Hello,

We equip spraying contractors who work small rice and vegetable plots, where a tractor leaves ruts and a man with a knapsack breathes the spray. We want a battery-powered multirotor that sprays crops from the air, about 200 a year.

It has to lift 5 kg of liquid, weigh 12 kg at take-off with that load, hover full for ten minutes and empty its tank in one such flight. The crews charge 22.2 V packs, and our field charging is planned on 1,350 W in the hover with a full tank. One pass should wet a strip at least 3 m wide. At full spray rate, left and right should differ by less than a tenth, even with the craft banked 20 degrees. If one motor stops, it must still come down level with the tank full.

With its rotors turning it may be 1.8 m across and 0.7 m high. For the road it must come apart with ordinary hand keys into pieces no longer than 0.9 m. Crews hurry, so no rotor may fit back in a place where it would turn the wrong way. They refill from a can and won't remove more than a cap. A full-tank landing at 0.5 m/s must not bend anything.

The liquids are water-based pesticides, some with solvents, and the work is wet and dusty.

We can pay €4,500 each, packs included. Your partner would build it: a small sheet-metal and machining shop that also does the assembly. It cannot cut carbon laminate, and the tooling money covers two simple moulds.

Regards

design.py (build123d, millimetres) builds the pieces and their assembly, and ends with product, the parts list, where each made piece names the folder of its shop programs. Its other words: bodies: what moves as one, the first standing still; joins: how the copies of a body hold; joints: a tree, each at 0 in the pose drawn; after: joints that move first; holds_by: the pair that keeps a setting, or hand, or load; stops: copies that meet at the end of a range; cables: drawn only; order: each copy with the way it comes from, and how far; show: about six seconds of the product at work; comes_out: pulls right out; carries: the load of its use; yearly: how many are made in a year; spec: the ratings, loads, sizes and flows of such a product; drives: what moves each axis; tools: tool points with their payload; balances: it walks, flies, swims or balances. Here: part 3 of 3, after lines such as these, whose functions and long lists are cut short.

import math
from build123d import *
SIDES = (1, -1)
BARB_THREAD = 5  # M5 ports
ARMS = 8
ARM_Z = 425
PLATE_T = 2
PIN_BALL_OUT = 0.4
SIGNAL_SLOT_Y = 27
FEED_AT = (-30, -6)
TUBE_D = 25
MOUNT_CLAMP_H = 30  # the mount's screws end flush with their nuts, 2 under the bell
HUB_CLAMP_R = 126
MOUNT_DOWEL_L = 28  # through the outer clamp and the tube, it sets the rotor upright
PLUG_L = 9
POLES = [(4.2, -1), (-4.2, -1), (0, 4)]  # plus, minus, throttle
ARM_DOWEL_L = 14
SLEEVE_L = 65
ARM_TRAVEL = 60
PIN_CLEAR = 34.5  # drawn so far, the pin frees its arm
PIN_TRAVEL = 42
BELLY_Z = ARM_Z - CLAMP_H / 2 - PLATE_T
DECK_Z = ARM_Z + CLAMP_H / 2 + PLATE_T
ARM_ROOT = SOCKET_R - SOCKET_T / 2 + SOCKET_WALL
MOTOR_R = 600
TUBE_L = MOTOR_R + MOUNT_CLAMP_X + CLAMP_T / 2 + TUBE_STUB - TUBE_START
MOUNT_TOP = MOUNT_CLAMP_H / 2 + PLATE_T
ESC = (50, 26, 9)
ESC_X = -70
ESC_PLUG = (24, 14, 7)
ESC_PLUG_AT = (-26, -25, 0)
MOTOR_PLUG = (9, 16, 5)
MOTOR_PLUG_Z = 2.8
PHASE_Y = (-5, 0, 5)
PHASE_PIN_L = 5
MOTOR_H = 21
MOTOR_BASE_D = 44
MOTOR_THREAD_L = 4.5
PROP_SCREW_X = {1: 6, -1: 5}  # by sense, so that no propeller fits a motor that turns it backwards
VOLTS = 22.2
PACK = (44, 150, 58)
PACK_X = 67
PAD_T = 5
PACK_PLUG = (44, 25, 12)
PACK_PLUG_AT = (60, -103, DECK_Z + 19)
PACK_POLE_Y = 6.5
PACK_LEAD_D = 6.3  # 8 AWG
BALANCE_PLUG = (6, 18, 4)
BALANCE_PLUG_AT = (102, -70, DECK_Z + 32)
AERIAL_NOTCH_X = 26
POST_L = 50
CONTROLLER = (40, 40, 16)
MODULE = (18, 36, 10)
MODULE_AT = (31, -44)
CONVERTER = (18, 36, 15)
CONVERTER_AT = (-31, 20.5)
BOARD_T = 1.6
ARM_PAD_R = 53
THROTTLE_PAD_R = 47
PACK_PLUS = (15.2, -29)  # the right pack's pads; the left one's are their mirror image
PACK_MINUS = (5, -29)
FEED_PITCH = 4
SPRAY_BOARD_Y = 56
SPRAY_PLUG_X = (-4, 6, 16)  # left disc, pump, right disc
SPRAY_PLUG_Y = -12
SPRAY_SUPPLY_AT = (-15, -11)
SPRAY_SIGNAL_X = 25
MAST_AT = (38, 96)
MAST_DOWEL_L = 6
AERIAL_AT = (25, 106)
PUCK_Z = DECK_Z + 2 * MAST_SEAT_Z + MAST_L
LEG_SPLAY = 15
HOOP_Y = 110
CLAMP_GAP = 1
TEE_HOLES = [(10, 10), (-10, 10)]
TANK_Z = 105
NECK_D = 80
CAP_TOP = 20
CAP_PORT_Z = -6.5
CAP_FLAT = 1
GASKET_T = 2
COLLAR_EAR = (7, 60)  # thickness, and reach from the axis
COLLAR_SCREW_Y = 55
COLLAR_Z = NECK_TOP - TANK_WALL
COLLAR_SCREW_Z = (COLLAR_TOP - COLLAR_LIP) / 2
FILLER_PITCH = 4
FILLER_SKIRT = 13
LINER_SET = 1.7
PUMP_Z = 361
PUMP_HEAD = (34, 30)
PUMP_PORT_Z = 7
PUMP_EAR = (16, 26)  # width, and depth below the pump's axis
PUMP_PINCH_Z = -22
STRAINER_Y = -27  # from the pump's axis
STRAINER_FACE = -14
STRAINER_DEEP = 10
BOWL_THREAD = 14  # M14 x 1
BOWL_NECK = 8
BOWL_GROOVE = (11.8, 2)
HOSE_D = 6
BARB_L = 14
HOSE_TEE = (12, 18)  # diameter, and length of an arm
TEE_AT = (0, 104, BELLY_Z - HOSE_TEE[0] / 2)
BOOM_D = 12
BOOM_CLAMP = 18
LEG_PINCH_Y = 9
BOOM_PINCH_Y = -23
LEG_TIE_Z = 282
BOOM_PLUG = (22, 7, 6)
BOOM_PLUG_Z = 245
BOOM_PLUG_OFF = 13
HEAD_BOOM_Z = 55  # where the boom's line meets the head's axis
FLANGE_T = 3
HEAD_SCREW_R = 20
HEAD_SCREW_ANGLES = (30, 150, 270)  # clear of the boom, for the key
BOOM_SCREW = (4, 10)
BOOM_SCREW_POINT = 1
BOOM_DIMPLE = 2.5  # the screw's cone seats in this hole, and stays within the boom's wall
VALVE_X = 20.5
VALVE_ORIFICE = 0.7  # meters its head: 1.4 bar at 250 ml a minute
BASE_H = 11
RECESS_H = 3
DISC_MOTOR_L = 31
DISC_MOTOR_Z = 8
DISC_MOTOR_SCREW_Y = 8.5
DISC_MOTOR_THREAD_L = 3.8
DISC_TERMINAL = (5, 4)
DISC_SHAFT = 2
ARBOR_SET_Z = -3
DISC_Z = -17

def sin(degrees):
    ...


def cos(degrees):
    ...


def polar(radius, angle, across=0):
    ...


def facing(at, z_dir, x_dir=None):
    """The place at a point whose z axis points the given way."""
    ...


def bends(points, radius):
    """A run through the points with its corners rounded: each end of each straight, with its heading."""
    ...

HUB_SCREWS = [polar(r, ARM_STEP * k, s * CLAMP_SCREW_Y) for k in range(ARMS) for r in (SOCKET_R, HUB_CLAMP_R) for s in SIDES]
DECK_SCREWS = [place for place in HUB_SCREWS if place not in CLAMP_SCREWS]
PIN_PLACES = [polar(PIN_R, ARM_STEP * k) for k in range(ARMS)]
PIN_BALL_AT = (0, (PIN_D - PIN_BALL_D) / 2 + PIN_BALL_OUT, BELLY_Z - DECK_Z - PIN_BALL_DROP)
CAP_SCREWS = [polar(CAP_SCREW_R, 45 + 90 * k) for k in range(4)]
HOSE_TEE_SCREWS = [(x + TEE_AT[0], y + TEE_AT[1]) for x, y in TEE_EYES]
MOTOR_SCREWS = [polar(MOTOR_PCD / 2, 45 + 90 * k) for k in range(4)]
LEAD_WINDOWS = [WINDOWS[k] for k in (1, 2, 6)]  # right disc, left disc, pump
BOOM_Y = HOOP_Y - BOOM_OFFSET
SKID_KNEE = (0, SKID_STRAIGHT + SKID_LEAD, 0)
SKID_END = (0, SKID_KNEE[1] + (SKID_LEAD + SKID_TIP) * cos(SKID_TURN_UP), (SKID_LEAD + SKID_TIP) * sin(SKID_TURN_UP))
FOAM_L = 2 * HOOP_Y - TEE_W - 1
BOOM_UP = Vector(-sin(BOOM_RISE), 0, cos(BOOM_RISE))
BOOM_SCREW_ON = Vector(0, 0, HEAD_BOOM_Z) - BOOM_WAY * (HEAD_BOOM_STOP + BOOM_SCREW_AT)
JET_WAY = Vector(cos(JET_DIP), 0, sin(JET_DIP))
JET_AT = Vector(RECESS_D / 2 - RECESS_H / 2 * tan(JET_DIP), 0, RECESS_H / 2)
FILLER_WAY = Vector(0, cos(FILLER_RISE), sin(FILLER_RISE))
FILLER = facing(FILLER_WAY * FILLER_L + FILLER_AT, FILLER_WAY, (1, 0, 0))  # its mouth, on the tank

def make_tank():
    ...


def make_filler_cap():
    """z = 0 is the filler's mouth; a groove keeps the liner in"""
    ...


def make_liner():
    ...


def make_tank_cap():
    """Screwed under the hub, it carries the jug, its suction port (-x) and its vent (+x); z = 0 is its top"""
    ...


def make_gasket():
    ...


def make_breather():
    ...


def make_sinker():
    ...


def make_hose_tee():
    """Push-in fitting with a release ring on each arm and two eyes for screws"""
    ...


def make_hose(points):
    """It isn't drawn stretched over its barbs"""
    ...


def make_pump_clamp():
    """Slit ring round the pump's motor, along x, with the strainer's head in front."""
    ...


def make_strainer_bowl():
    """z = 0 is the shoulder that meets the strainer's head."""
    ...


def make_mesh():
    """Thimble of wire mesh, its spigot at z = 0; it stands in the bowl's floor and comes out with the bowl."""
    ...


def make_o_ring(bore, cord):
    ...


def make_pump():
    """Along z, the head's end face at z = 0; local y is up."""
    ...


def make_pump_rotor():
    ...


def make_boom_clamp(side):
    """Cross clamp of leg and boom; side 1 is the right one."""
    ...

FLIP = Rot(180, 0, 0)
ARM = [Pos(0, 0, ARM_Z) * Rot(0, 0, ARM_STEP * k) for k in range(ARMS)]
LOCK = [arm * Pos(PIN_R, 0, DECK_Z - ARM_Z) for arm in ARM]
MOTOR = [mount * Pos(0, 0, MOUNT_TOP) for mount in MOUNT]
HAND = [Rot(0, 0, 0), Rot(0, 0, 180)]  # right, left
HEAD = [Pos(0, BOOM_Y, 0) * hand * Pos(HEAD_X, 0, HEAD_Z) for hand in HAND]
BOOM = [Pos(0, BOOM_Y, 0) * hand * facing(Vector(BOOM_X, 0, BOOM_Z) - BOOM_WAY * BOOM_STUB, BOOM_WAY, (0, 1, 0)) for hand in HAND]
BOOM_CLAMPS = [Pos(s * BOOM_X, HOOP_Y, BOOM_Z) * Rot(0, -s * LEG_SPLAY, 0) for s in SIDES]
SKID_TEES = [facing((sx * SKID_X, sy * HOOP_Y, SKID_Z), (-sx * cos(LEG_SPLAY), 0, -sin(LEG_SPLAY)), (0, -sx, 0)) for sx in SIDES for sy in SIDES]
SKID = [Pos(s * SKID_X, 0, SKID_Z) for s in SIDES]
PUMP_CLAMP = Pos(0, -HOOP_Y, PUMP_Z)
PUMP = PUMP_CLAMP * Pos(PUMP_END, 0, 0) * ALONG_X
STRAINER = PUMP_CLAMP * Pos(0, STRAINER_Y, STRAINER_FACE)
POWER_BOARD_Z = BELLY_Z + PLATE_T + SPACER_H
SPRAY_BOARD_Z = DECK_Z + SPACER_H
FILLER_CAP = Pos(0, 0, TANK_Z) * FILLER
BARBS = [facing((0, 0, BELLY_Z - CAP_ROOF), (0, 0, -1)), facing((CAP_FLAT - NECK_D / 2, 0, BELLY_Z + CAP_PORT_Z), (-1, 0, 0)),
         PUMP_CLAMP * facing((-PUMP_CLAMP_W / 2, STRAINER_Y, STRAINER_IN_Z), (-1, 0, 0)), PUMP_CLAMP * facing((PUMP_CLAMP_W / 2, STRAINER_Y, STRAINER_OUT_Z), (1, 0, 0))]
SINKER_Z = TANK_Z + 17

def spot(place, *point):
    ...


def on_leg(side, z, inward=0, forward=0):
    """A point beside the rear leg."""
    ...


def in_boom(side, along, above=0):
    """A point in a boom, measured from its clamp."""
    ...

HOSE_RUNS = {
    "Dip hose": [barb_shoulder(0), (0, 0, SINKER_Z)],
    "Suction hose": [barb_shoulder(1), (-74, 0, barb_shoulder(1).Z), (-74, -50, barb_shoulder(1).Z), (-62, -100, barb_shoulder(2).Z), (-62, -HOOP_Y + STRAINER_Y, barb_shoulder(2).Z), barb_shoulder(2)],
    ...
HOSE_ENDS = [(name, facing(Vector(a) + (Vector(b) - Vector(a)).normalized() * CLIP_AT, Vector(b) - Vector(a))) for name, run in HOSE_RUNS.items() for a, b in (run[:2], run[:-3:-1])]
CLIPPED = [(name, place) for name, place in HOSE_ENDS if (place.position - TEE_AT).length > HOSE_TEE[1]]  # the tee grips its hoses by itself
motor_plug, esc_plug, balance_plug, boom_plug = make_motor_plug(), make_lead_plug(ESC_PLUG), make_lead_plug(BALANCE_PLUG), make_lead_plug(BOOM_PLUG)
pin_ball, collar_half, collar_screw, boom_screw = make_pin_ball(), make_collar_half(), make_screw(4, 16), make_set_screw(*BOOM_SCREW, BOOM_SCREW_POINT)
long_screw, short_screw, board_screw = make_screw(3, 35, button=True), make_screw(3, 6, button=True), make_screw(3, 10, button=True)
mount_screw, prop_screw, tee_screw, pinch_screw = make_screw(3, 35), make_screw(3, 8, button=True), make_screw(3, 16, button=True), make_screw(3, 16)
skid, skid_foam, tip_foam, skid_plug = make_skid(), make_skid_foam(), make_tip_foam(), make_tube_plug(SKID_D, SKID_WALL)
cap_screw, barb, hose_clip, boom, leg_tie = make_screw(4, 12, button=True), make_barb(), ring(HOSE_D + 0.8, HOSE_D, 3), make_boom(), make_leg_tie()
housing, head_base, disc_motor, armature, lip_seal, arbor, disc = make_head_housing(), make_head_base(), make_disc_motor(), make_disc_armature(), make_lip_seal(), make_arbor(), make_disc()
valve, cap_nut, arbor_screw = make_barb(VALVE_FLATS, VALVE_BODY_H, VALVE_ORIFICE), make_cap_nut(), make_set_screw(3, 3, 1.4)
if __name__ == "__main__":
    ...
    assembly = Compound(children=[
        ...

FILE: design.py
        *[place * hand * facing(SKID_END, Vector(SKID_END) - Vector(SKID_KNEE)) * skid_plug for place in SKID for hand in HAND],  # Skid plug
        Pos(0, 0, BELLY_Z) * make_tank_cap(),  # Tank cap-1
        *[Pos(x, y, BELLY_Z + PLATE_T) * cap_screw for x, y in CAP_SCREWS],  # Cap screw
        Pos(0, 0, BELLY_Z - CAP_TOP - GASKET_T) * make_gasket(),  # Gasket-1
        Pos(0, 0, TANK_Z) * make_tank(),  # Tank-1
        *[Pos(0, 0, COLLAR_Z) * hand * collar_half for hand in HAND],  # Collar half
        *[Pos(0, 0, COLLAR_Z) * hand * facing((CLAMP_GAP / 2 + COLLAR_EAR[0], COLLAR_SCREW_Y, COLLAR_SCREW_Z), (1, 0, 0)) * collar_screw for hand in HAND],  # Collar screw
        FILLER_CAP * make_filler_cap(),  # Filler cap-1
        FILLER_CAP * Pos(0, 0, LINER_SET) * make_liner(),  # Filler liner-1
        facing((NECK_D / 2 - CAP_FLAT, 0, BELLY_Z + CAP_PORT_Z), (1, 0, 0)) * make_breather(),  # Breather-1
        *[place * barb for place in BARBS],  # Barb
        Pos(0, 0, SINKER_Z) * make_sinker(),  # Sinker-1
        PUMP_CLAMP * make_pump_clamp(),  # Pump clamp-1
        PUMP_CLAMP * facing((0, PUMP_EAR[0] / 2, PUMP_PINCH_Z), (0, 1, 0)) * tee_screw,  # Pump screw-1
        PUMP * make_pump(),  # Pump-1
        PUMP * make_pump_rotor(),  # Pump rotor-1
        STRAINER * make_strainer_bowl(),  # Strainer bowl-1
        STRAINER * Pos(0, 0, BOWL_GROOVE[1] / 2) * make_o_ring(11.5, 1.5),  # Bowl seal-1
        STRAINER * Pos(0, 0, STRAINER_DEEP) * make_mesh(),  # Strainer mesh-1
        Pos(*TEE_AT) * make_hose_tee(),  # Hose tee-1
        *[Pos(x, y, BELLY_Z - HOSE_TEE[0]) * FLIP * tee_screw for x, y in HOSE_TEE_SCREWS],  # Hose tee screw
        make_hose(HOSE_RUNS["Dip hose"]),  # Dip hose-1
        make_hose(HOSE_RUNS["Suction hose"]),  # Suction hose-1
        make_hose(HOSE_RUNS["Strainer hose"]),  # Strainer hose-1
        make_hose(HOSE_RUNS["Pressure hose"]),  # Pressure hose-1
        make_hose(HOSE_RUNS["Right hose"]),  # Right hose-1
        make_hose(HOSE_RUNS["Left hose"]),  # Left hose-1
        *[place * hose_clip for _, place in CLIPPED],  # Hose clip
        *[Pos(on_leg(s, LEG_TIE_Z)) * Rot(0, -s * LEG_SPLAY, 0) * leg_tie for s in SIDES],  # Leg tie
        *[Pos(on_leg(s, BOOM_PLUG_Z, BOOM_PLUG_OFF)) * Rot(0, 90 - s * LEG_SPLAY, 0) * boom_plug for s in SIDES],  # Boom plug
        BOOM_CLAMPS[0] * make_boom_clamp(1),  # Right boom clamp-1
        BOOM_CLAMPS[1] * make_boom_clamp(-1),  # Left boom clamp-1
        *[place * at * pinch_screw for place in BOOM_CLAMPS for at in (facing((BOOM_CLAMP / 2, LEG_PINCH_Y, 0), (1, 0, 0)), Pos(0, BOOM_PINCH_Y, BOOM_CLAMP / 2))],  # Pinch screw
        *[place * boom for place in BOOM],  # Boom
        *[head * housing for head in HEAD],  # Head housing
        *[head * facing(BOOM_SCREW_ON + BOOM_UP * ((BOOM_D - BOOM_DIMPLE + BOOM_SCREW_POINT) / 2 + BOOM_SCREW[1]), BOOM_UP) * boom_screw for head in HEAD],  # Boom screw
        *[head * head_base for head in HEAD],  # Head base
        *[head * Pos(*polar(HEAD_SCREW_R, a), BASE_H + FLANGE_T) * board_screw for head in HEAD for a in HEAD_SCREW_ANGLES],  # Head screw
        *[head * Pos(VALVE_X, 0, BASE_H) * valve for head in HEAD],  # Anti-drip valve
        *[head * Pos(0, 0, DISC_MOTOR_Z) * disc_motor for head in HEAD],  # Disc motor
        *[head * Pos(0, 0, DISC_MOTOR_Z) * armature for head in HEAD],  # Disc armature
        *[head * Pos(0, s * DISC_MOTOR_SCREW_Y, RECESS_H) * FLIP * prop_screw for head in HEAD for s in SIDES],  # Disc motor screw
        *[head * Pos(0, 0, RECESS_H) * lip_seal for head in HEAD],  # Lip seal
        *[head * arbor for head in HEAD],  # Arbor
        *[head * facing((DISC_SHAFT / 2 - 0.2 + 3, 0, ARBOR_SET_Z), (1, 0, 0)) * arbor_screw for head in HEAD],  # Arbor set screw
        *[head * disc for head in HEAD],  # Disc
        *[head * Pos(0, 0, DISC_Z) * FLIP * cap_nut for head in HEAD],  # Disc nut
    ])


# ---------------------------------------------------------------- product

def copies(piece, count, group=0):
    """The names of the group-th set of so many copies."""
    return [f"{piece}-{group * count + n + 1}" for n in range(count)]


def put(names, way, travel):
    return {"put": [names] if isinstance(names, str) else names, "from": list(way), "travel": travel}


def heading(place, *way):
    return list(spot(place, *way) - place.position)


def thread(male, d, pitch, start, end):
    return {"male": male, "d": d, "pitch": pitch, "from": list(start), "to": list(end)}


def made(name, material, finish, **more):
    return {name: {"folder": name.lower().replace(" ", "_"), "material": material, "finish": finish, **more}}


def bought(name, sold_as, material, finish, grams, **more):
    return {name: {"bought": sold_as, "material": material, "finish": finish, "grams": grams, **more}}


def standard(size, finish, *names):
    return {name: {"bought": size, "finish": finish} for name in names}


def lead(d, colour, points, body="frame", place=Pos()):
    """A lead through the points, its corners bent to three diameters."""
    marks = bends([spot(place, *point) for point in points], 3.02 * d)
    return {"d": d, "finish": f"{colour} rubber", "through": [[body, [round(v, 2) for v in at], [round(v, 3) for v in way]] for at, way in marks]}


ABOVE, BELOW = (0, 0, 1), (0, 0, -1)
ALLOY = "aluminium 6061-T6"
ACETAL = "acetal (POM)"  # for all that the spray liquid runs through
PIN_UNIT = "detent pin 4 x 33 with knob and spring-loaded ball, stainless"
FILLER_UNIT = "screw cap 40 x 4 for a canister, with FKM liner"
ROTOR_MOTOR = "brushless outrunner motor 5008, 340 rpm a volt, 22.2 V 35 A, shaft 4, propeller screws 12 apart, on clockwise motors 10"
DISC_MOTOR = "small brushed DC motor 370, 12 V 6 W, 11000 rpm"
PUMP_UNIT = "diaphragm pump with motor and check valves, 12 V 7 W, 0.8 l/min, 2 bar, FKM"
BARB_PORT = [thread(True, BARB_THREAD, 0.8, (0, 0, 0), (0, 0, -4.5))]
HOSE_GRAMS = 0.019  # a millimetre

PIECES = {
    **made("Lower plate", ALLOY, "black anodised"),  # the four kinds of plate: as stiff as carbon laminate, which the shop can't cut
    **made("Upper plate", ALLOY, "black anodised"),
    **made("Motor plate", ALLOY, "black anodised"),
    **made("Floor plate", ALLOY, "black anodised"),
    **made("Arm socket", ALLOY, "black anodised"),
    **made("Rim clamp", ALLOY, "black anodised"),
    **made("Tube clamp", ALLOY, "black anodised"),
    **made("Arm sleeve", ALLOY, "black anodised"),
    **made("Propeller plate", ALLOY, "black anodised"),
    **made("Cover", "aluminium 5052-H32", "aluminium"),
    **made("Mast fitting", ALLOY, "black anodised"),
    **made("Battery pad", "foam", "black foam"),
    **made("Controller pad", "foam", "black foam"),
    **made("Power board", "FR4", "green"),
    **made("Spray board", "FR4", "green"),
    **made("Hoop", ALLOY, "aluminium"),
    **made("Hoop saddle", ALLOY, "black anodised"),
    **made("Hoop cap", ALLOY, "black anodised"),
    **made("Pump hanger", ALLOY, "black anodised"),
    **made("Skid", "aluminium 5052-H32", "aluminium"),
    **made("Outer tee", ALLOY, "grey anodised"),
    **made("Inner tee", ALLOY, "grey anodised"),
    **made("Tank", "HDPE", "#e6e1d8 plastic"),
    **made("Tank cap", ACETAL, "black plastic"),
    **made("Collar half", ALLOY, "black anodised"),
    **made("Gasket", "rubber FKM", "black rubber"),
    **made("Pump clamp", ACETAL, "#d2261c plastic", threads=[thread(False, BOWL_THREAD, 1, (0, STRAINER_Y, STRAINER_FACE), (0, STRAINER_Y, STRAINER_FACE + BOWL_NECK))]),
    **made("Strainer bowl", ACETAL, "black plastic", threads=[thread(True, BOWL_THREAD, 1, (0, 0, BOWL_GROOVE[1]), (0, 0, BOWL_NECK - 1))]),
    **made("Right boom clamp", ALLOY, "black anodised"),
    **made("Left boom clamp", ALLOY, "black anodised"),
    **made("Boom", ALLOY, "aluminium"),
    **made("Head housing", ACETAL, "#d2261c plastic"),
    **made("Head base", ACETAL, "#d2261c plastic"),
    **made("Arbor", "stainless steel 303", "stainless steel"),
    **made("Disc", ACETAL, "black plastic"),
    **bought("Motor base", ROTOR_MOTOR, "aluminium 7075", "black anodised", 16, threads=[thread(False, 3, 0.5, (x, y, 0), (x, y, MOTOR_THREAD_L)) for x, y in MOTOR_SCREWS]),
    **bought("Motor stator", ROTOR_MOTOR, "copper on silicon steel", "copper", 64),
    **bought("Motor bearing", ROTOR_MOTOR, "steel", "steel", 1.7),
    **bought("Motor bell CCW", ROTOR_MOTOR, "aluminium and steel", "grey anodised", 43, threads=[thread(False, 3, 0.5, (s * PROP_SCREW_X[1], 0, MOTOR_H), (s * PROP_SCREW_X[1], 0, MOTOR_H - 5)) for s in SIDES]),
    **bought("Motor bell CW", ROTOR_MOTOR, "aluminium and steel", "grey anodised", 43, threads=[thread(False, 3, 0.5, (s * PROP_SCREW_X[-1], 0, MOTOR_H), (s * PROP_SCREW_X[-1], 0, MOTOR_H - 5)) for s in SIDES]),
    **bought("Motor shaft", ROTOR_MOTOR, "steel", "steel", 2.7),
    **bought("Arm tube", f"roll-wrapped carbon tube 25 x 23, {TUBE_L:g} long, cut and drilled by its supplier", "carbon fibre", "#35322f plastic", 63),
    **bought("Pin bush", "aluminium round spacer, plain, bore 4.5, outside 6, 24 long", "aluminium", "aluminium", 0.8),
    **bought("Propeller CCW", "carbon propeller 17 x 5.8 inch, anticlockwise, screw holes 12 apart", "carbon fibre", "#4a4846 plastic", 26),
    **bought("Propeller CW", "carbon propeller 17 x 5.8 inch, clockwise, screw holes 10 apart", "carbon fibre", "#4a4846 plastic", 26),
    **bought("Speed controller", "brushless speed controller 40 A, 25.2 V, coated, with motor socket", "FR4 and aluminium", "black plastic", 26),
    **bought("Motor plug", "three-pole motor connector, male, keyed, 25.2 V 40 A", "pa66", "black plastic", 2),
    **bought("Controller plug", "three-pole DC connector, male and female, keyed, 25.2 V 40 A", "pa66", "#8e2a2a plastic", 5),
    **bought("Boom plug", "sealed two-pole DC connector, male and female, keyed, 12 V 3 A", "pa66", "#6e2a22 plastic", 1.5),
    **bought("Controller tie", "cable tie 2.5 x 160, nylon, 80 N", "pa66", "black plastic", 0.3, flexible=True),
    **bought("Leg tie", "releasable cable tie 2.5 x 100, nylon, 80 N", "pa66", "black plastic", 0.3, flexible=True),
    **bought("Window grommet", "rubber grommet for a 25 mm hole, 25 x 19, 2 mm panel", "rubber", "black rubber", 2.8, flexible=True),
    **bought("Feed grommet", "rubber grommet for a 12 mm hole, 12 x 8, 2 mm panel", "rubber", "black rubber", 0.95, flexible=True),
    **bought("Arm grommet", "rubber grommet for a 10 mm hole, 10 x 7, 1 mm panel", "rubber", "black rubber", 0.6, flexible=True),
    **bought("Power slot strip", "self-adhesive rubber edge strip, 2 mm panel, 140 long", "rubber", "black rubber", 1.2, flexible=True),
    **bought("Signal slot strip", "self-adhesive rubber edge strip, 2 mm panel, 95 long", "rubber", "black rubber", 0.8, flexible=True),
    **bought("Front notch strip", "self-adhesive rubber edge strip, 0.8 mm panel, 70 long", "rubber", "black rubber", 0.5, flexible=True),
    **bought("Rear notch strip", "self-adhesive rubber edge strip, 0.8 mm panel, 62 long", "rubber", "black rubber", 0.4, flexible=True),
    **bought("Receptacle", "round three-pole DC connector, female, keyed, floating contacts, 25.2 V 30 A, 60 A peak", "pa66", "yellow plastic", 3.5),
    **bought("Arm plug", "round three-pole DC connector, male, keyed, 25.2 V 30 A, 60 A peak", "pa66", "yellow plastic", 3),
    **bought("Lock pin", PIN_UNIT, "stainless steel 304", "stainless steel", 5.5),
    **bought("Pin ball", PIN_UNIT, "stainless steel 420", "stainless steel", 0.03),
    **bought("Arm end plug", "ribbed round tube plug 25 x 1", "LDPE", "black plastic", 1.3, flexible=True),
    **bought("Skid plug", "ribbed round tube plug 12 x 1", "LDPE", "light grey plastic", 0.4, flexible=True),
    **bought("Skid foam", f"foam tube 11.5 x 28, {FOAM_L} long", "foam", "#3a3733 foam", 9),
    **bought("Tip foam", "foam tube 11.5 x 28, 50 long", "foam", "#3a3733 foam", 2.5),
    **bought("Battery", "lithium polymer battery pack 6S, 22.2 V 7 Ah, 25 C, with balance lead and fused plus lead", "lithium polymer", "#c23a44 plastic", 880),
    **bought("Battery strap", "hook-and-loop strap 16 x 250", "webbing", "black fabric", 4, flexible=True),
    **bought("Battery plug", "QS8-S anti-spark DC connector, male and female, 25.2 V 150 A", "pa66", "#e0a030 plastic", 32),
    **bought("Balance plug", "balance connector XH, seven poles", "pa66", "white plastic", 0.6),
    **bought("Flight controller", "flight controller for eight motors, with gyroscopes, accelerometers and barometer, 5 V 2 W", "ABS", "orange plastic", 30),
    **bought("Power module", "power module 25.2 V to 5 V 3 A, with voltage sensing", "ABS", "black plastic", 16),
    **bought("Spray converter", "step-down converter module 25.2 V to 12 V 9 A, potted", "ABS", "black plastic", 21),
    **bought("Receiver", "radio receiver 2.4 GHz, S.BUS, 5 V", "ABS", "black plastic", 9),
    **bought("GPS puck", "GPS and compass puck, 5 V", "ABS", "white plastic", 36),
    **bought("Mast", "GPS mast 4 x 140, pultruded carbon", "carbon fibre", "black plastic", 2.7),
    **bought("Aerial", "whip aerial 2.4 GHz, M3 foot", "ABS", "white plastic", 4, threads=[thread(False, 3, 0.5, (0, 0, 0), (0, 0, 6))]),
    **bought("Cover post", "aluminium round spacer M3 x 50, threaded, outside 6", "aluminium", "aluminium", 2.9, threads=[thread(False, 3, 0.5, (0, 0, 0), (0, 0, POST_L))]),
    **bought("Board spacer", "round spacer M3 x 4, bore 3.2, outside 6, nylon", "pa66", "white plastic", 0.1),
    **bought("Pump", PUMP_UNIT, "PP and steel", "black plastic", 100),
    **bought("Pump rotor", PUMP_UNIT, "steel and copper", "copper", 30),
    **bought("Disc motor", DISC_MOTOR, "steel", "zinc steel", 34, threads=[thread(False, 3, 0.5, (0, s * DISC_MOTOR_SCREW_Y, 0), (0, s * DISC_MOTOR_SCREW_Y, DISC_MOTOR_THREAD_L)) for s in SIDES]),
    **bought("Disc armature", DISC_MOTOR, "steel and copper", "steel", 14),
    **bought("Lip seal", "shaft seal 2 x 7 x 2, FKM", "rubber FKM", "black rubber", 0.1),
    **bought("Anti-drip valve", f"anti-drip check valve M5 with metering orifice {VALVE_ORIFICE}, hose 4 mm, opens at 0.2 bar, stainless", "stainless steel 316", "stainless steel", 2.5, threads=BARB_PORT),
    **bought("Barb", "hose barb fitting M5, hose 4 mm, straight, stainless", "stainless steel 316", "stainless steel", 3, threads=BARB_PORT),
    **bought("Breather", "sintered breather vent M5, stainless", "stainless steel 316", "stainless steel", 2.5, threads=BARB_PORT),
    **bought("Sinker", "suction hose weight, hose 4 mm, stainless", "stainless steel 316", "stainless steel", 11),
    **bought("Strainer mesh", "thimble strainer 6 x 38.5, 100 mesh, stainless", "stainless steel 316", "stainless steel", 1),
    **bought("Hose tee", "push-in tee fitting for 6 mm hose, FKM seals, 10 bar", "PP", "white plastic", 7),
    **bought("Filler cap", FILLER_UNIT, "PP", "white plastic", 8),
    **bought("Filler liner", FILLER_UNIT, "rubber FKM", "black rubber", 4.5),
    **bought("Boom screw", "set screw M4 x 10, cone point, ISO 4027, stainless", "stainless steel 316", "blackened steel", 0.7, threads=[thread(True, 4, 0.7, (0, 0, 0), (0, 0, 1.5 - BOOM_SCREW[1]))]),
    **bought("Hose clip", "ear clip for 6 mm hose, stainless", "stainless steel 304", "stainless steel", 0.2, flexible=True),  # drawn without its ear
    **{name: entry for hose, run in HOSE_RUNS.items() for name, entry in
       bought(hose, "soft polyurethane hose 6 x 4, 6 bar", "TPU", "#efe3cf rubber", round(HOSE_GRAMS * sum((Vector(b) - Vector(a)).length for a, b in zip(run, run[1:]))), tube=HOSE_D).items()},
    **standard("CLINCH M3", "stainless steel", "Hub nut", "Mount nut", "Deck nut"),
    **standard(f"ISO2338 2x{ARM_DOWEL_L}", "stainless steel", "Arm dowel"),
    **standard(f"ISO2338 2x{MOUNT_DOWEL_L}", "stainless steel", "Mount dowel"),
    **standard(f"ISO2338 2x{MAST_DOWEL_L}", "stainless steel", "Mast dowel"),
    **standard("ORING 11.5x1.5", "black rubber", "Bowl seal"),
    **standard("ISO7380 M3x35", "stainless steel", "Hanger screw"),
    **standard("ISO4762 M3x35", "blackened steel", "Mount screw"),
    **standard("ISO7380 M3x6", "stainless steel", "Motor screw", "Post screw", "Cover screw"),
    **standard("ISO7380 M3x8", "stainless steel", "Hub screw", "Block screw", "Propeller screw", "Saddle screw", "Disc motor screw"),
    **standard("ISO7380 M3x10", "stainless steel", "Board screw", "Head screw"),
    **standard("ISO7380 M3x16", "stainless steel", "Tee screw", "Pump screw", "Hose tee screw"),
    **standard("ISO7380 M3x20", "stainless steel", "Clamp screw"),
    **standard("ISO7380 M4x12", "stainless steel", "Cap screw"),
    **standard("ISO4762 M4x16", "stainless steel", "Collar screw"),
    **standard("ISO4762 M3x16", "stainless steel", "Pinch screw", "Hoop screw"),
    **standard("ISO4026 M3x3", "stainless steel", "Arbor set screw"),
    "Disc nut": {"bought": "DIN1587 M4", "material": "stainless steel 316", "finish": "blackened steel"},
}
HOSE_FITTINGS = ["Barb-1", "Sinker-1", "Barb-2", "Barb-3", "Barb-4", "Pump-1", "Pump-1", "Hose tee-1", "Hose tee-1", "Anti-drip valve-1", "Hose tee-1", "Anti-drip valve-2"]
BOOM_CLAMP_NAMES = ["Right boom clamp-1", "Left boom clamp-1"]


def mount_clamps(k):
    return copies("Tube clamp", 2, k)


def propeller(k):
    return f"Propeller {'CW' if k % 2 else 'CCW'}-{k // 2 + 1}"


def motor_bell(k):
    return f"Motor bell {'CW' if k % 2 else 'CCW'}-{k // 2 + 1}"


def arm_body(k):
    single = ("Arm tube", "Arm sleeve", "Arm plug", "Arm dowel", "Pin bush", "Arm grommet", "Arm end plug", "Mount dowel", "Motor plate", "Floor plate", "Motor base", "Motor stator",
              "Speed controller", "Motor plug", "Controller plug")
    several = (("Tube clamp", 2), ("Mount screw", 4), ("Mount nut", 4), ("Motor screw", 4), ("Motor bearing", 2), ("Controller tie", 2))
    return [f"{piece}-{k + 1}" for piece in single] + [name for piece, count in several for name in copies(piece, count, k)]

def arm_joins(k):
    tube, sleeve, plate = f"Arm tube-{k + 1}", f"Arm sleeve-{k + 1}", f"Motor plate-{k + 1}"
    return [[f"Receptacle-{k + 1}", f"Arm socket-{k + 1}", "glue"], [sleeve, tube, "glue"], [f"Arm plug-{k + 1}", sleeve, "glue"], [f"Arm end plug-{k + 1}", tube, "press"],
            [f"Pin bush-{k + 1}", sleeve, "glue"], [f"Arm dowel-{k + 1}", sleeve, "press"], [f"Mount dowel-{k + 1}", mount_clamps(k)[0], "press"], [f"Motor plug-{k + 1}", f"Speed controller-{k + 1}", "press"],
            *[[clamp, tube, "clamp"] for clamp in mount_clamps(k)], *[[nut, plate, "press"] for nut in copies("Mount nut", 4, k)],
            *[[tie, held, "tie"] for tie in copies("Controller tie", 2, k) for held in (plate, f"Speed controller-{k + 1}")]]


def arm_steps(k):
    n, out, inward = k + 1, heading(ARM[k], 1, 0, 0), heading(ARM[k], -1, 0, 0)
    motor = [f"Motor base-{n}", f"Motor stator-{n}", *copies("Motor bearing", 2, k), motor_bell(k), f"Motor shaft-{n}"]
    top = [{"put": [f"Motor plate-{n}"]}, put(copies("Mount nut", 4, k), ABOVE, 5), put(motor, ABOVE, 10), put(copies("Motor screw", 4, k), BELOW, 10), put(f"Speed controller-{n}", ABOVE, 15),
           {"put": copies("Controller tie", 2, k), "in_place": "tied"}, {"put": [f"Motor plug-{n}"], "path": [list(Vector(out) * (PHASE_PIN_L + 1)), heading(ARM[k], 0, 25, 0)]}]
    arm = [{"put": [f"Arm tube-{n}"]}, put(f"Arm sleeve-{n}", inward, SLEEVE_L + 5), put(f"Pin bush-{n}", ABOVE, TUBE_D + 2), put([f"Arm plug-{n}", f"Arm dowel-{n}"], inward, 15),
           put(mount_clamps(k), out, 70), put(f"Mount dowel-{n}", ABOVE, MOUNT_CLAMP_H + 2), put(f"Arm grommet-{n}", heading(ARM[k], 0, -1, 0), 8), put(f"Arm end plug-{n}", out, 12),
           {"group": f"motor {n}", "steps": top}, put(f"@motor {n}", ABOVE, 20), put(f"Floor plate-{n}", BELOW, 10), put(copies("Mount screw", 4, k), BELOW, 40),
           put(f"Controller plug-{n}", heading(ARM[k], 0, -1, 0), 10)]
    return [{"group": f"arm {n}", "steps": arm}, put(f"@arm {n}", out, 110)]


def skid_steps(k):
    skid, inner = f"Skid-{k + 1}", heading(SKID_TEES[2 * k], 0, 0, 1)
    outer, tips = [-v for v in inner], [spot(hand, *SKID_END) - spot(hand, *SKID_KNEE) for hand in HAND]
    steps = [{"put": [skid]}, {"put": [f"Skid foam-{k + 1}"], "along": skid}, {"put": copies("Tip foam", 2, k), "along": skid},
             *[put(plug, tip.normalized(), 12) for plug, tip in zip(copies("Skid plug", 2, k), tips)]]
    return [{"group": f"skid {k + 1}", "steps": steps}, put(f"@skid {k + 1}", BELOW, 20), put(copies("Inner tee", 2, k), inner, 20), put(copies("Outer tee", 2, k), outer, 20),
            put(copies("Tee screw", 2 * len(TEE_HOLES), k), outer, 20)]


def head_steps(k):
    """The housing goes on first; hose and leads are drawn through it, and the leads pushed onto the motor's terminals, before the base closes it."""
    n, out = k + 1, heading(BOOM[k], 0, 0, 1)
    base = [{"put": [f"Head base-{n}"]}, put(f"Lip seal-{n}", BELOW, 8), put(f"Anti-drip valve-{n}", ABOVE, 10), put([f"Disc motor-{n}", f"Disc armature-{n}"], ABOVE, 25),
            put(copies("Disc motor screw", 2, k), BELOW, 12), put(f"Arbor-{n}", BELOW, 15), put(f"Arbor set screw-{n}", heading(HEAD[k], 1, 0, 0), 8), put(f"Disc-{n}", BELOW, 25),
            put(f"Disc nut-{n}", BELOW, 8)]
    return [put(f"Boom-{n}", out, 30), put(f"Pinch screw-{2 * n}", heading(BOOM_CLAMPS[k], 0, 0, 1), 20), put(f"Head housing-{n}", out, 30), put(f"Boom screw-{n}", heading(HEAD[k], *BOOM_UP), 12),
            {"group": f"head {n}", "steps": base}, put(f"@head {n}", BELOW, 40), put(copies("Head screw", 3, k), ABOVE, 12)]


# Screws in metal threads and the discs' nuts get medium threadlocker, except the eight that free the arms
# Barbs, vent, valves and the disc motors' screws get thread sealant
# The power board comes with all its leads soldered in and varnished over; the arms' leads are soldered to the receptacles in the open hub
ORDER = [
    {"put": ["Lower plate-1"]},
    put(copies("Hub nut", 4), BELOW, 5), put(copies("Hub nut", 2, 2), ABOVE, 5), put(copies("Window grommet", 3), ABOVE, 8),
    {"group": "cap", "steps": [{"put": ["Tank cap-1"]}, put("Barb-1", BELOW, 25), put("Barb-2", (-1, 0, 0), 10), put("Breather-1", (1, 0, 0), 10), put("Gasket-1", BELOW, 25)]},
    put("@cap", BELOW, 10), put(copies("Cap screw", 4), ABOVE, 14),
    put(copies("Arm socket", ARMS), ABOVE, 10), *[put(f"Receptacle-{k + 1}", heading(ARM[k], 1, 0, 0), 20) for k in range(ARMS)], put(copies("Rim clamp", ARMS), ABOVE, 10),
    put(copies("Block screw", len(HUB_SCREWS)), BELOW, 10),
    put(copies("Board spacer", 4), ABOVE, 5), put("Power board-1", ABOVE, 30), put(copies("Board screw", 4), ABOVE, 12),
    put("Hose tee-1", BELOW, 10), put(copies("Hose tee screw", 2), BELOW, 20),
    put(copies("Hoop saddle", 4), BELOW, 10), put(copies("Saddle screw", 8), ABOVE, 10), put(copies("Hoop", 2), BELOW, 20), put(copies("Hoop cap", 4), BELOW, 10), put(copies("Hoop screw", 8), BELOW, 20),
    {"group": "pump", "steps": [{"put": ["Pump clamp-1"]}, put("Barb-3", (-1, 0, 0), 10), put("Barb-4", (1, 0, 0), 10), put(["Pump-1", "Pump rotor-1"], (1, 0, 0), 70), put("Pump screw-1", (0, 1, 0), 20),
                                {"group": "bowl", "steps": [{"put": ["Strainer bowl-1"]}, {"put": ["Bowl seal-1"], "in_place": "opened"}, put("Strainer mesh-1", ABOVE, 40)]}, put("@bowl", BELOW, 40)]},
    put("Pump hanger-1", BELOW, 30), put("@pump", BELOW, 15), put(copies("Hanger screw", 4), ABOVE, 38),
    *[step for k in range(2) for step in (put(BOOM_CLAMP_NAMES[k], heading(BOOM_CLAMPS[k], 0, 0, -1), 200), put(f"Pinch screw-{2 * k + 1}", heading(BOOM_CLAMPS[k], 1, 0, 0), 20))],
    *[step for k in range(2) for step in skid_steps(k)],
    {"group": "deck", "steps": [{"put": ["Upper plate-1"]}, put(copies("Deck nut", 4), BELOW, 5), put(["Feed grommet-1", "Power slot strip-1", "Signal slot strip-1"], ABOVE, 8),
                                put([*copies("Cover post", 4), "Mast fitting-1", "Aerial-1"], ABOVE, 10), put("Mast dowel-1", BELOW, 8), put(copies("Post screw", 6), BELOW, 10)]},
    put("@deck", ABOVE, 20), put(copies("Hub screw", len(DECK_SCREWS)), ABOVE, 10),
    put(copies("Board spacer", 4, 1), ABOVE, 5), put("Spray board-1", ABOVE, 55), put(copies("Board screw", 4, 1), ABOVE, 12),
    put(["Controller pad-1", "Power module-1", "Receiver-1", "Spray converter-1"], ABOVE, 15), put("Flight controller-1", ABOVE, 20),
    {"group": "cover", "steps": [{"put": ["Cover-1"]}, put(["Front notch strip-1", "Rear notch strip-1"], BELOW, 30)]}, put("@cover", ABOVE, 55), put(copies("Cover screw", 4), ABOVE, 10),
    put("Mast-1", ABOVE, 15), put("Mast fitting-2", ABOVE, 15), put("GPS puck-1", ABOVE, 10),
    *[step for k in range(ARMS) for step in arm_steps(k)], put(copies("Lock pin", ARMS) + copies("Pin ball", ARMS), ABOVE, PIN_TRAVEL), put(copies("Clamp screw", ARMS), ABOVE, 22),
    *[step for k in range(2) for step in head_steps(k)],
    *[{"put": [f"{hose}-1"], "in_place": "threaded"} for hose in HOSE_RUNS], put("Sinker-1", BELOW, BARB_L + 1),
    {"put": copies("Hose clip", len(CLIPPED)), "in_place": "opened"},  # each is slid onto its hose beforehand, and now pinched shut
    {"put": copies("Leg tie", 2), "in_place": "tied"}, put(copies("Boom plug", 2), (0, 1, 0), 15),
    put("Tank-1", BELOW, 290),  # once, on a stand: in the field it stays on and is filled from behind
    put("Collar half-1", (1, 0, 0), 60), put("Collar half-2", (-1, 0, 0), 60), put("Collar screw-1", (1, 0, 0), 20), put("Collar screw-2", (-1, 0, 0), 20),
    {"put": ["Filler cap-1", "Filler liner-1"], "path": [list(FILLER_WAY * (FILLER_SKIRT + 1)), heading(FILLER, 0, 50, 0)], "lead": FILLER_PITCH, "at": list(FILLER_CAP.position)},
    put(copies("Battery pad", 2), ABOVE, 10), put(copies("Battery", 2), ABOVE, 20), {"put": copies("Battery strap", 4), "in_place": "threaded"},
    put(copies("Battery plug", 2) + copies("Balance plug", 2), ABOVE, 20),
    put([propeller(k) for k in range(ARMS)], ABOVE, 10), put(copies("Propeller plate", ARMS), ABOVE, 10), put(copies("Propeller screw", 2 * ARMS), ABOVE, 12),
]

JOINS = [
    *[[nut, "Lower plate-1", "press"] for nut in copies("Hub nut", 6)],
    *[[nut, "Upper plate-1", "press"] for nut in copies("Deck nut", 4)],
    *[join for k in range(ARMS) for join in arm_joins(k)],
    *[[part, "Upper plate-1", "glue"] for part in ("Controller pad-1", "Power module-1", "Receiver-1", "Spray converter-1", "Battery pad-1", "Battery pad-2")],  # double-sided tape
    ["Flight controller-1", "Controller pad-1", "glue"], ["GPS puck-1", "Mast fitting-2", "glue"],  # double-sided tape
    ["Mast-1", "Mast fitting-1", "glue"], ["Mast-1", "Mast fitting-2", "glue"], ["Mast dowel-1", "Mast fitting-1", "press"],
    *[[strap, f"Battery-{k + 1}", "tie"] for k in range(2) for strap in copies("Battery strap", 2, k)],  # hook and loop
    *[[f"{half}-{n + 1}", f"Hoop-{n // 2 + 1}", "clamp"] for n in range(4) for half in ("Hoop saddle", "Hoop cap")],
    *[[f"{half}-{n + 1}", tube, "clamp"] for n in range(4) for half in ("Outer tee", "Inner tee") for tube in (f"Skid-{n // 2 + 1}", f"Hoop-{n % 2 + 1}")],
    *[[part, f"Skid-{k + 1}", "press"] for k in range(2) for part in (f"Skid foam-{k + 1}", *copies("Tip foam", 2, k), *copies("Skid plug", 2, k))],
    ["Pump clamp-1", "Pump-1", "clamp"],
    *[[half, held, "clamp"] for half in copies("Collar half", 2) for held in ("Tank cap-1", "Tank-1")], ["Gasket-1", "Tank cap-1", "press"],
    *[[f"{slot} strip-1", panel, "glue"] for slot, panel in (("Power slot", "Upper plate-1"), ("Signal slot", "Upper plate-1"), ("Front notch", "Cover-1"), ("Rear notch", "Cover-1"))],
    *[[f"{hose}-1", fitting, "press"] for (hose, _), fitting in zip(HOSE_ENDS, HOSE_FITTINGS)],  # pushed over the barbs, or into the tee
    *[[f"Hose clip-{n + 1}", f"{hose}-1", "crimp"] for n, (hose, _) in enumerate(CLIPPED)],
    *[[BOOM_CLAMP_NAMES[k], tube, "clamp"] for k in range(2) for tube in ("Hoop-1", f"Boom-{k + 1}")],
    *[[f"Leg tie-{k + 1}", held, "tie"] for k, hose in enumerate(("Right hose-1", "Left hose-1")) for held in ("Hoop-1", hose)],
    *[[f"Lip seal-{n}", f"Head base-{n}", "press"] for n in (1, 2)],
]


def arm_leads(k):
    """From the board to the receptacle, from the arm's plug past the pin's bush to the controller, and on to the motor."""
    body, pad_z, roll, leads = f"arm {k + 1}", POWER_BOARD_Z + BOARD_T - ARM_Z, (-1) ** k, []
    plug_x, plug_y, esc_z = MOTOR_R + ESC_PLUG_AT[0], ESC_PLUG_AT[1], MOUNT_TOP + ESC[2] / 2
    for (y, z), d, colour, pad, level, aside in zip(POLES, (2.6, 2.6, 1.4), ("red", "black", "white"), (ARM_PAD_R, ARM_PAD_R, THROTTLE_PAD_R), (1.4, -1.4, 0), (0, 0, 2.2)):
        y, z = roll * y, roll * z
        lane, turn, out, tag = math.copysign(5.5, y), MOTOR_R + aside, plug_y - aside, MOTOR_R + ESC_X - 2 + 3 * level
        leads.append(lead(d, colour, [(pad, y, pad_z), (pad, y, z), (ARM_ROOT - PLUG_L, y, z)], place=ARM[k]))
        leads.append(lead(d, colour, [(ARM_ROOT + PLUG_L, y, z), (100, y, z), (120, lane, z), (150, lane, z), (200, 1 + aside, level), (turn, 1 + aside, level), (turn, out, 1.5 * level),
                                      (plug_x + ESC_PLUG[0] / 2, out, 1.5 * level)], body, ARM[k]))
        leads.append(lead(d, colour, [(plug_x - ESC_PLUG[0] / 2, out, 1.5 * level), (tag + 20, out, 1.5 * level), (tag + 4, out, esc_z), (tag, -ESC[1] / 2, esc_z)], body, ARM[k]))
    for y in PHASE_Y:
        x = ESC_X + ESC[0] / 2 + MOTOR_PLUG[0]
        leads.append(lead(2.4, "black", [(x, y, MOTOR_PLUG_Z), (x + 2, y, MOTOR_PLUG_Z), (x + 6, y, 1.6), (-math.sqrt((MOTOR_BASE_D / 2) ** 2 - y * y), y, 1.6)], body, MOTOR[k]))
    return leads


def pack_leads(side):
    """From a pack to its two plugs, and from the power plug's socket to the power board."""
    (x, y, z), (tap_x, tap_y, tap_z), half = PACK_PLUG_AT, BALANCE_PLUG_AT, PACK_PLUG[0] / 2
    top, leads = DECK_Z + PAD_T + PACK[2] - 5, []
    for row, colour, (pad, pad_y), out in ((y + PACK_POLE_Y, "red", PACK_PLUS, 6), (y - PACK_POLE_Y, "black", PACK_MINUS, -6)):
        leads.append(lead(PACK_LEAD_D, colour, [(side * (PACK_X + out), -PACK[1] / 2, top), (side * (PACK_X + out), row, top), (side * 112, row, top), (side * 112, row, z), (side * (x + half), row, z)]))
        leads.append(lead(PACK_LEAD_D, colour, [(side * (x - half), row, z), (side * pad, row, z), (side * pad, -60, DECK_Z + 5), (side * pad, pad_y, DECK_Z + 5), (side * pad, pad_y, POWER_BOARD_Z + BOARD_T)]))
    return leads + [lead(1.4, "white", [(side * (PACK_X + PACK[0] / 2), tap_y, top - 6), (side * tap_x, tap_y, top - 6), (side * tap_x, tap_y, tap_z + BALANCE_PLUG[0] / 2)])]


def from_spray_board(plug, low):
    """Up from a plug of the spray board and down through the deck to the height low."""
    x, y, z = SPRAY_PLUG_X[plug], SPRAY_BOARD_Y + SPRAY_PLUG_Y, SPRAY_BOARD_Z + BOARD_T
    return [(x, y, z), (x, y, z + 12), (x, y + 2, z + 26), (x, SIGNAL_SLOT_Y - 3, z + 26), (x, SIGNAL_SLOT_Y, z + 6), (x, SIGNAL_SLOT_Y, low)]


def disc_leads(side):
    """A pair from the spray board down the rear leg to the boom's plug, and through the boom to the motor's terminals."""
    head, (x, y) = HEAD[side < 0], LEAD_WINDOWS[side < 0]
    start, half = from_spray_board(1 + side, ARM_Z + 5), BOOM_PLUG[0] / 2 * cos(LEG_SPLAY)
    leg = [(side * 24, 58, ARM_Z + 5), (x, y, ARM_Z), (x, y, 399), (side * 85, 88, 392), (side * 104, 89, 375), (side * 140, 89, 366), on_leg(side, 325, 4.3, 5), on_leg(side, LEG_TIE_Z - 4, 4.3, 4.4),
           on_leg(side, BOOM_PLUG_Z + half + 6, BOOM_PLUG_OFF), on_leg(side, BOOM_PLUG_Z + half, BOOM_PLUG_OFF)]
    boom = [on_leg(side, BOOM_PLUG_Z - half, BOOM_PLUG_OFF), on_leg(side, BOOM_PLUG_Z - half - 8, BOOM_PLUG_OFF), (side * 150, BOOM_Y + 9, 200), (side * 152, BOOM_Y + 5, 179), in_boom(side, -28, -3.3),
            spot(head, DISC_TERMINAL[0], 0, HEAD_BOOM_Z - 2.3)]
    leads = []
    for pole, colour in zip(SIDES, ("black", "red")):
        apart, terminal = (0, -side * pole * 0.6, 0), spot(head, DISC_TERMINAL[0], -pole * DISC_TERMINAL[1], DISC_MOTOR_Z + DISC_MOTOR_L + 3)
        leads.append(lead(1.2, colour, [*[Vector(point) + (pole * 0.6, 0, 0) for point in start], *[Vector(point) + apart for point in leg]]))
        leads.append(lead(1.2, colour, [*[Vector(point) + apart for point in boom], terminal]))
    return leads


def pump_lead(colour, y):
    x, window_y = LEAD_WINDOWS[2]
    start = [(px + y, py, pz) for px, py, pz in from_spray_board(1, ARM_Z + 9)]
    slack = [(53 + 18 * cos(angle), y - HOOP_Y + max(angle + 60, 0) / 7, 335 + 18 * sin(angle)) for angle in range(0, -181, -30)]
    return lead(1.8, colour, [*start, (26 + y, 5, ARM_Z + 9), (26 + y, -60, ARM_Z + 7), (x + y, window_y, ARM_Z), (x + y, window_y, 375), (64, y - 94, 355), *slack, (35, y - HOOP_Y, PUMP_Z - PUMP_HEAD[1] / 2)])


def feed_leads(colour, pole):
    """From the power board to power module and spray converter, and from the converter to the spray board."""
    x, y, step, board = FEED_AT[0] + pole * FEED_PITCH / 2, FEED_AT[1], FEED_PITCH / 2, POWER_BOARD_Z + BOARD_T
    out, plug = Vector(*CONVERTER_AT, DECK_Z + CONVERTER[2]) + (-pole, CONVERTER[1] / 2 - 5, -2), Vector(*SPRAY_SUPPLY_AT) + (-pole * step, SPRAY_BOARD_Y, SPRAY_BOARD_Z + BOARD_T)
    return [lead(1.8, colour, [(x, y - step, board), (x, y - step, DECK_Z + 7.5), (x, MODULE_AT[1] + MODULE[1] / 2, DECK_Z + 7.5)]),
            lead(1.8, colour, [(x, y + step, board), (x, y + step, DECK_Z + 7.5), (x, CONVERTER_AT[1] - CONVERTER[1] / 2, DECK_Z + 7.5)]),
            lead(1.8, colour, [out, (out.X, out.Y, DECK_Z + 32), (plug.X, plug.Y, DECK_Z + 32), plug])]


CASE_Z = DECK_Z + PAD_T + 8
# 22.2 V, two 175 A packs in parallel, 68 A in hover and 256 A at the rotors' peak torque: 128 A a pack, by 8 AWG leads and a 150 A plug to the power board.
#   A slow 150 A fuse sits in each pack's plus lead, under its wrapping, and the packs have no cut-off: the power module reads their voltage, the flight controller lands at 3.5 V a cell, and they are charged apart, on a balancer.
#   Rotor motors, 32 A at peak: a 50 A fuse for each arm, so that a short stops one rotor; a 16 AWG pair and a throttle wire through two plugs to its 40 A controller; three phase leads on a plug.
# 5 V 3 A, power module (3 A fuse): flight controller, which feeds receiver and GPS puck and sends eight throttles by a ribbon that is soldered to the power board.
# 12 V 9 A, spray converter (10 A fuse): spray board (8 A fuse in a holder), for the pump, 0.6 A, and two disc motors, 0.5 A each; all three stalled take 7.8 A.
#   Each has its own switch and shunt, set by two servo signals. Over 1 A for half a second, the board shuts off that motor and the pump.
# Stop: the radio disarms the rotors and the spray, and so does a lost link; the packs' plugs cut every rail.
# The ribbons are drawn as one lead each, and the small plugs under the cover aren't drawn
CABLES = [
    *[cable for k in range(ARMS) for cable in arm_leads(k)],
    *[cable for side in SIDES for cable in pack_leads(side)],
    *[cable for side in SIDES for cable in disc_leads(side)],
    pump_lead("red", -1.2), pump_lead("black", 1.2),
    *feed_leads("red", 1), *feed_leads("black", -1),
    *[lead(1.3, colour, [(s * 25, MODULE_AT[1] + MODULE[1] / 2, DECK_Z + z), (s * 27, -14, CASE_Z + z - 7), (s * CONTROLLER[0] / 2, -12, CASE_Z + z - 7)])
      for s in SIDES for z, colour in ((5.4, "black"), (6.8, "red"), (8.2, "white"))],
    lead(1.2, "grey", [(0, CONTROLLER[1] / 2, CASE_Z), (0, SIGNAL_SLOT_Y, CASE_Z), (0, SIGNAL_SLOT_Y, POWER_BOARD_Z + BOARD_T)]),
    lead(2, "orange", [(CONTROLLER[0] / 2, 12, CASE_Z), (33, 12, CASE_Z), (33, 36, DECK_Z + 18), (SPRAY_SIGNAL_X, SPRAY_BOARD_Y, DECK_Z + 22), (SPRAY_SIGNAL_X, SPRAY_BOARD_Y, SPRAY_BOARD_Z + BOARD_T)]),
    lead(2.6, "black", [(MAST_AT[0], MAST_AT[1] + 12, PUCK_Z), (MAST_AT[0], MAST_AT[1] + 12, PUCK_Z - 8), (MAST_AT[0], MAST_AT[1] + 3.5, PUCK_Z - 28), (MAST_AT[0] - 1, MAST_AT[1] + 3.5, DECK_Z + 45), (AERIAL_NOTCH_X + 2, 94, DECK_Z + 23),
                        (AERIAL_NOTCH_X + 1, 62, DECK_Z + 23), (31, 45, DECK_Z + 28), (38, 20, DECK_Z + 22), (36, 0, CASE_Z), (CONTROLLER[0] / 2, 0, CASE_Z)]),
    lead(1.2, "grey", [(AERIAL_AT[0], AERIAL_AT[1] - 3.5, DECK_Z + 8), (AERIAL_AT[0], 90, DECK_Z + 17), (AERIAL_AT[0], 60, DECK_Z + 18), (40, 50, DECK_Z + 12), (40, 0, DECK_Z + 5), (36, -15, DECK_Z + 5), (36, MODULE_AT[1] + MODULE[1] / 2, DECK_Z + 5)]),
]

ROTORS = [f"rotor {k + 1}" for k in range(ARMS)]
DISCS = ["right disc", "left disc"]
LIQUID_AT = [0, 0, TANK_Z + 120]


def turning(rotors, discs, pump):
    """Neighbouring rotors turn opposite ways, both discs the way that tightens their nuts."""
    return {**{rotor: rotors * (-1) ** k for k, rotor in enumerate(ROTORS)}, **{disc: -discs for disc in DISCS}, "pump": pump}


product = {
    "name": "Eight-rotor crop sprayer",
    "yearly": 200,
    "pieces": PIECES,
    "bodies": {
        "frame": [],
        **{f"arm {k + 1}": arm_body(k) for k in range(ARMS)},
        **{f"pin {k + 1}": [f"Lock pin-{k + 1}"] for k in range(ARMS)},
        **{f"ball {k + 1}": [f"Pin ball-{k + 1}"] for k in range(ARMS)},
        **{rotor: [motor_bell(k), f"Motor shaft-{k + 1}", propeller(k), f"Propeller plate-{k + 1}", *copies("Propeller screw", 2, k)] for k, rotor in enumerate(ROTORS)},
        **{disc: [f"{piece}-{k + 1}" for piece in ("Disc armature", "Arbor", "Arbor set screw", "Disc", "Disc nut")] for k, disc in enumerate(DISCS)},
        "pump": ["Pump rotor-1"],
        "filler cap": ["Filler cap-1", "Filler liner-1"],
    },
    "joins": JOINS,
    "joints": [
        *[{"name": f"pin {k + 1}", "type": "slide", "on": "frame", "moves": f"pin {k + 1}", "at": [x, y, ARM_Z], "axis": list(ABOVE), "range": [0, PIN_TRAVEL], "comes_out": True,
           "after": {f"ball {k + 1}": PIN_BALL_OUT}, "holds_by": [f"Pin ball-{k + 1}", "Lower plate-1"]} for k, (x, y) in enumerate(PIN_PLACES)],
        *[{"name": f"ball {k + 1}", "type": "slide", "on": f"pin {k + 1}", "moves": f"ball {k + 1}", "at": list(spot(lock, *PIN_BALL_AT)), "axis": heading(lock, 0, -1, 0), "range": [0, PIN_BALL_OUT]}
          for k, lock in enumerate(LOCK)],
        *[{"name": f"arm {k + 1}", "type": "slide", "on": "frame", "moves": f"arm {k + 1}", "at": list(spot(ARM[k], HUB_CLAMP_R, 0, 0)), "axis": heading(ARM[k], 1, 0, 0), "range": [0, ARM_TRAVEL], "comes_out": True,
           "after": {f"ball {k + 1}": PIN_BALL_OUT, f"pin {k + 1}": PIN_CLEAR}, "holds_by": [f"Rim clamp-{k + 1}", f"Arm tube-{k + 1}"]} for k in range(ARMS)],
        *[{"name": rotor, "type": "hinge", "on": f"arm {k + 1}", "moves": rotor, "at": list(MOTOR[k].position), "axis": list(ABOVE)} for k, rotor in enumerate(ROTORS)],
        *[{"name": disc, "type": "hinge", "on": "frame", "moves": disc, "at": list(spot(HEAD[k], 0, 0, DISC_MOTOR_Z)), "axis": list(ABOVE)} for k, disc in enumerate(DISCS)],
        {"name": "pump", "type": "hinge", "on": "frame", "moves": "pump", "at": list(PUMP_CLAMP.position), "axis": [1, 0, 0]},
        {"name": "filler cap", "type": "screw", "on": "frame", "moves": "filler cap", "at": list(FILLER_CAP.position), "axis": list(FILLER_WAY), "pitch": FILLER_PITCH,
         "range": [0, 360 * (FILLER_SKIRT + 1) / FILLER_PITCH], "comes_out": True, "holds_by": ["Filler liner-1", "Tank-1"]},
    ],
    "stops": [{"joint": f"arm {k + 1}", "at": 0, "between": [f"Arm sleeve-{k + 1}", f"Arm socket-{k + 1}"]} for k in range(ARMS)],
    "drives": [  # all direct; the pump's diaphragm and valves, which its eccentric works, are left out
        *[{"joint": rotor, "by": [f"Motor stator-{k + 1}", motor_bell(k)], "rated": 0.45, "peak": 0.9, "speed": 38400} for k, rotor in enumerate(ROTORS)],
        *[{"joint": disc, "by": [f"Disc motor-{k + 1}", f"Disc armature-{k + 1}"], "rated": 0.004, "peak": 0.025, "speed": 60000} for k, disc in enumerate(DISCS)],
        {"joint": "pump", "by": ["Pump-1", "Pump rotor-1"], "rated": 0.01, "peak": 0.05, "speed": 24000},
    ],
    "tools": [{"on": "Tank-1", "at": LIQUID_AT, "payload_kg": 5}],
    "balances": True,
    "cables": CABLES,
    "order": ORDER,
    "show": [
        {"move": turning(720, 0, 0), "seconds": 1.5, "steady": True},
        {"move": turning(2160, 1440, 0), "seconds": 1.5, "steady": True},
        {"move": turning(5040, 4320, 2160), "seconds": 3, "steady": True},
    ],
    "carries": [{"on": ["Tank-1"], "newtons": 49}],
    "spec": {
        "grams": 7000,
        "volts": VOLTS,
        "watts": 1350,  # in hover with a full tank
        "run_hours": 0.17,
        "loads": [{"on": "Motor base-1", "newtons": 28, "way": list(ABOVE), "at": list(MOTOR[0].position)},  # a rotor's thrust at full throttle
                  {"on": "Tank-1", "newtons": 54, "way": [1, 0, 0], "at": LIQUID_AT},  # the full jug at 1 g sideways
                  {"in": "Tank-1", "bar": 0.03}],  # vented: only the liquid's own head
        "flows": [{"of": "water", "bar": 0.3, "in": [0, 0, SINKER_Z - 10], "out": list(spot(PUMP, 0, -PUMP_PORT_Z, 8)), "bore": 1.5},  # suction, from the jug's floor to the pump
                  *[{"of": "water", "bar": 2, "in": list(spot(PUMP, 0, PUMP_PORT_Z, 8)), "out": list(spot(head, *(JET_AT + JET_WAY))), "bore": VALVE_ORIFICE - 0.1} for head in HEAD]],
    },
}
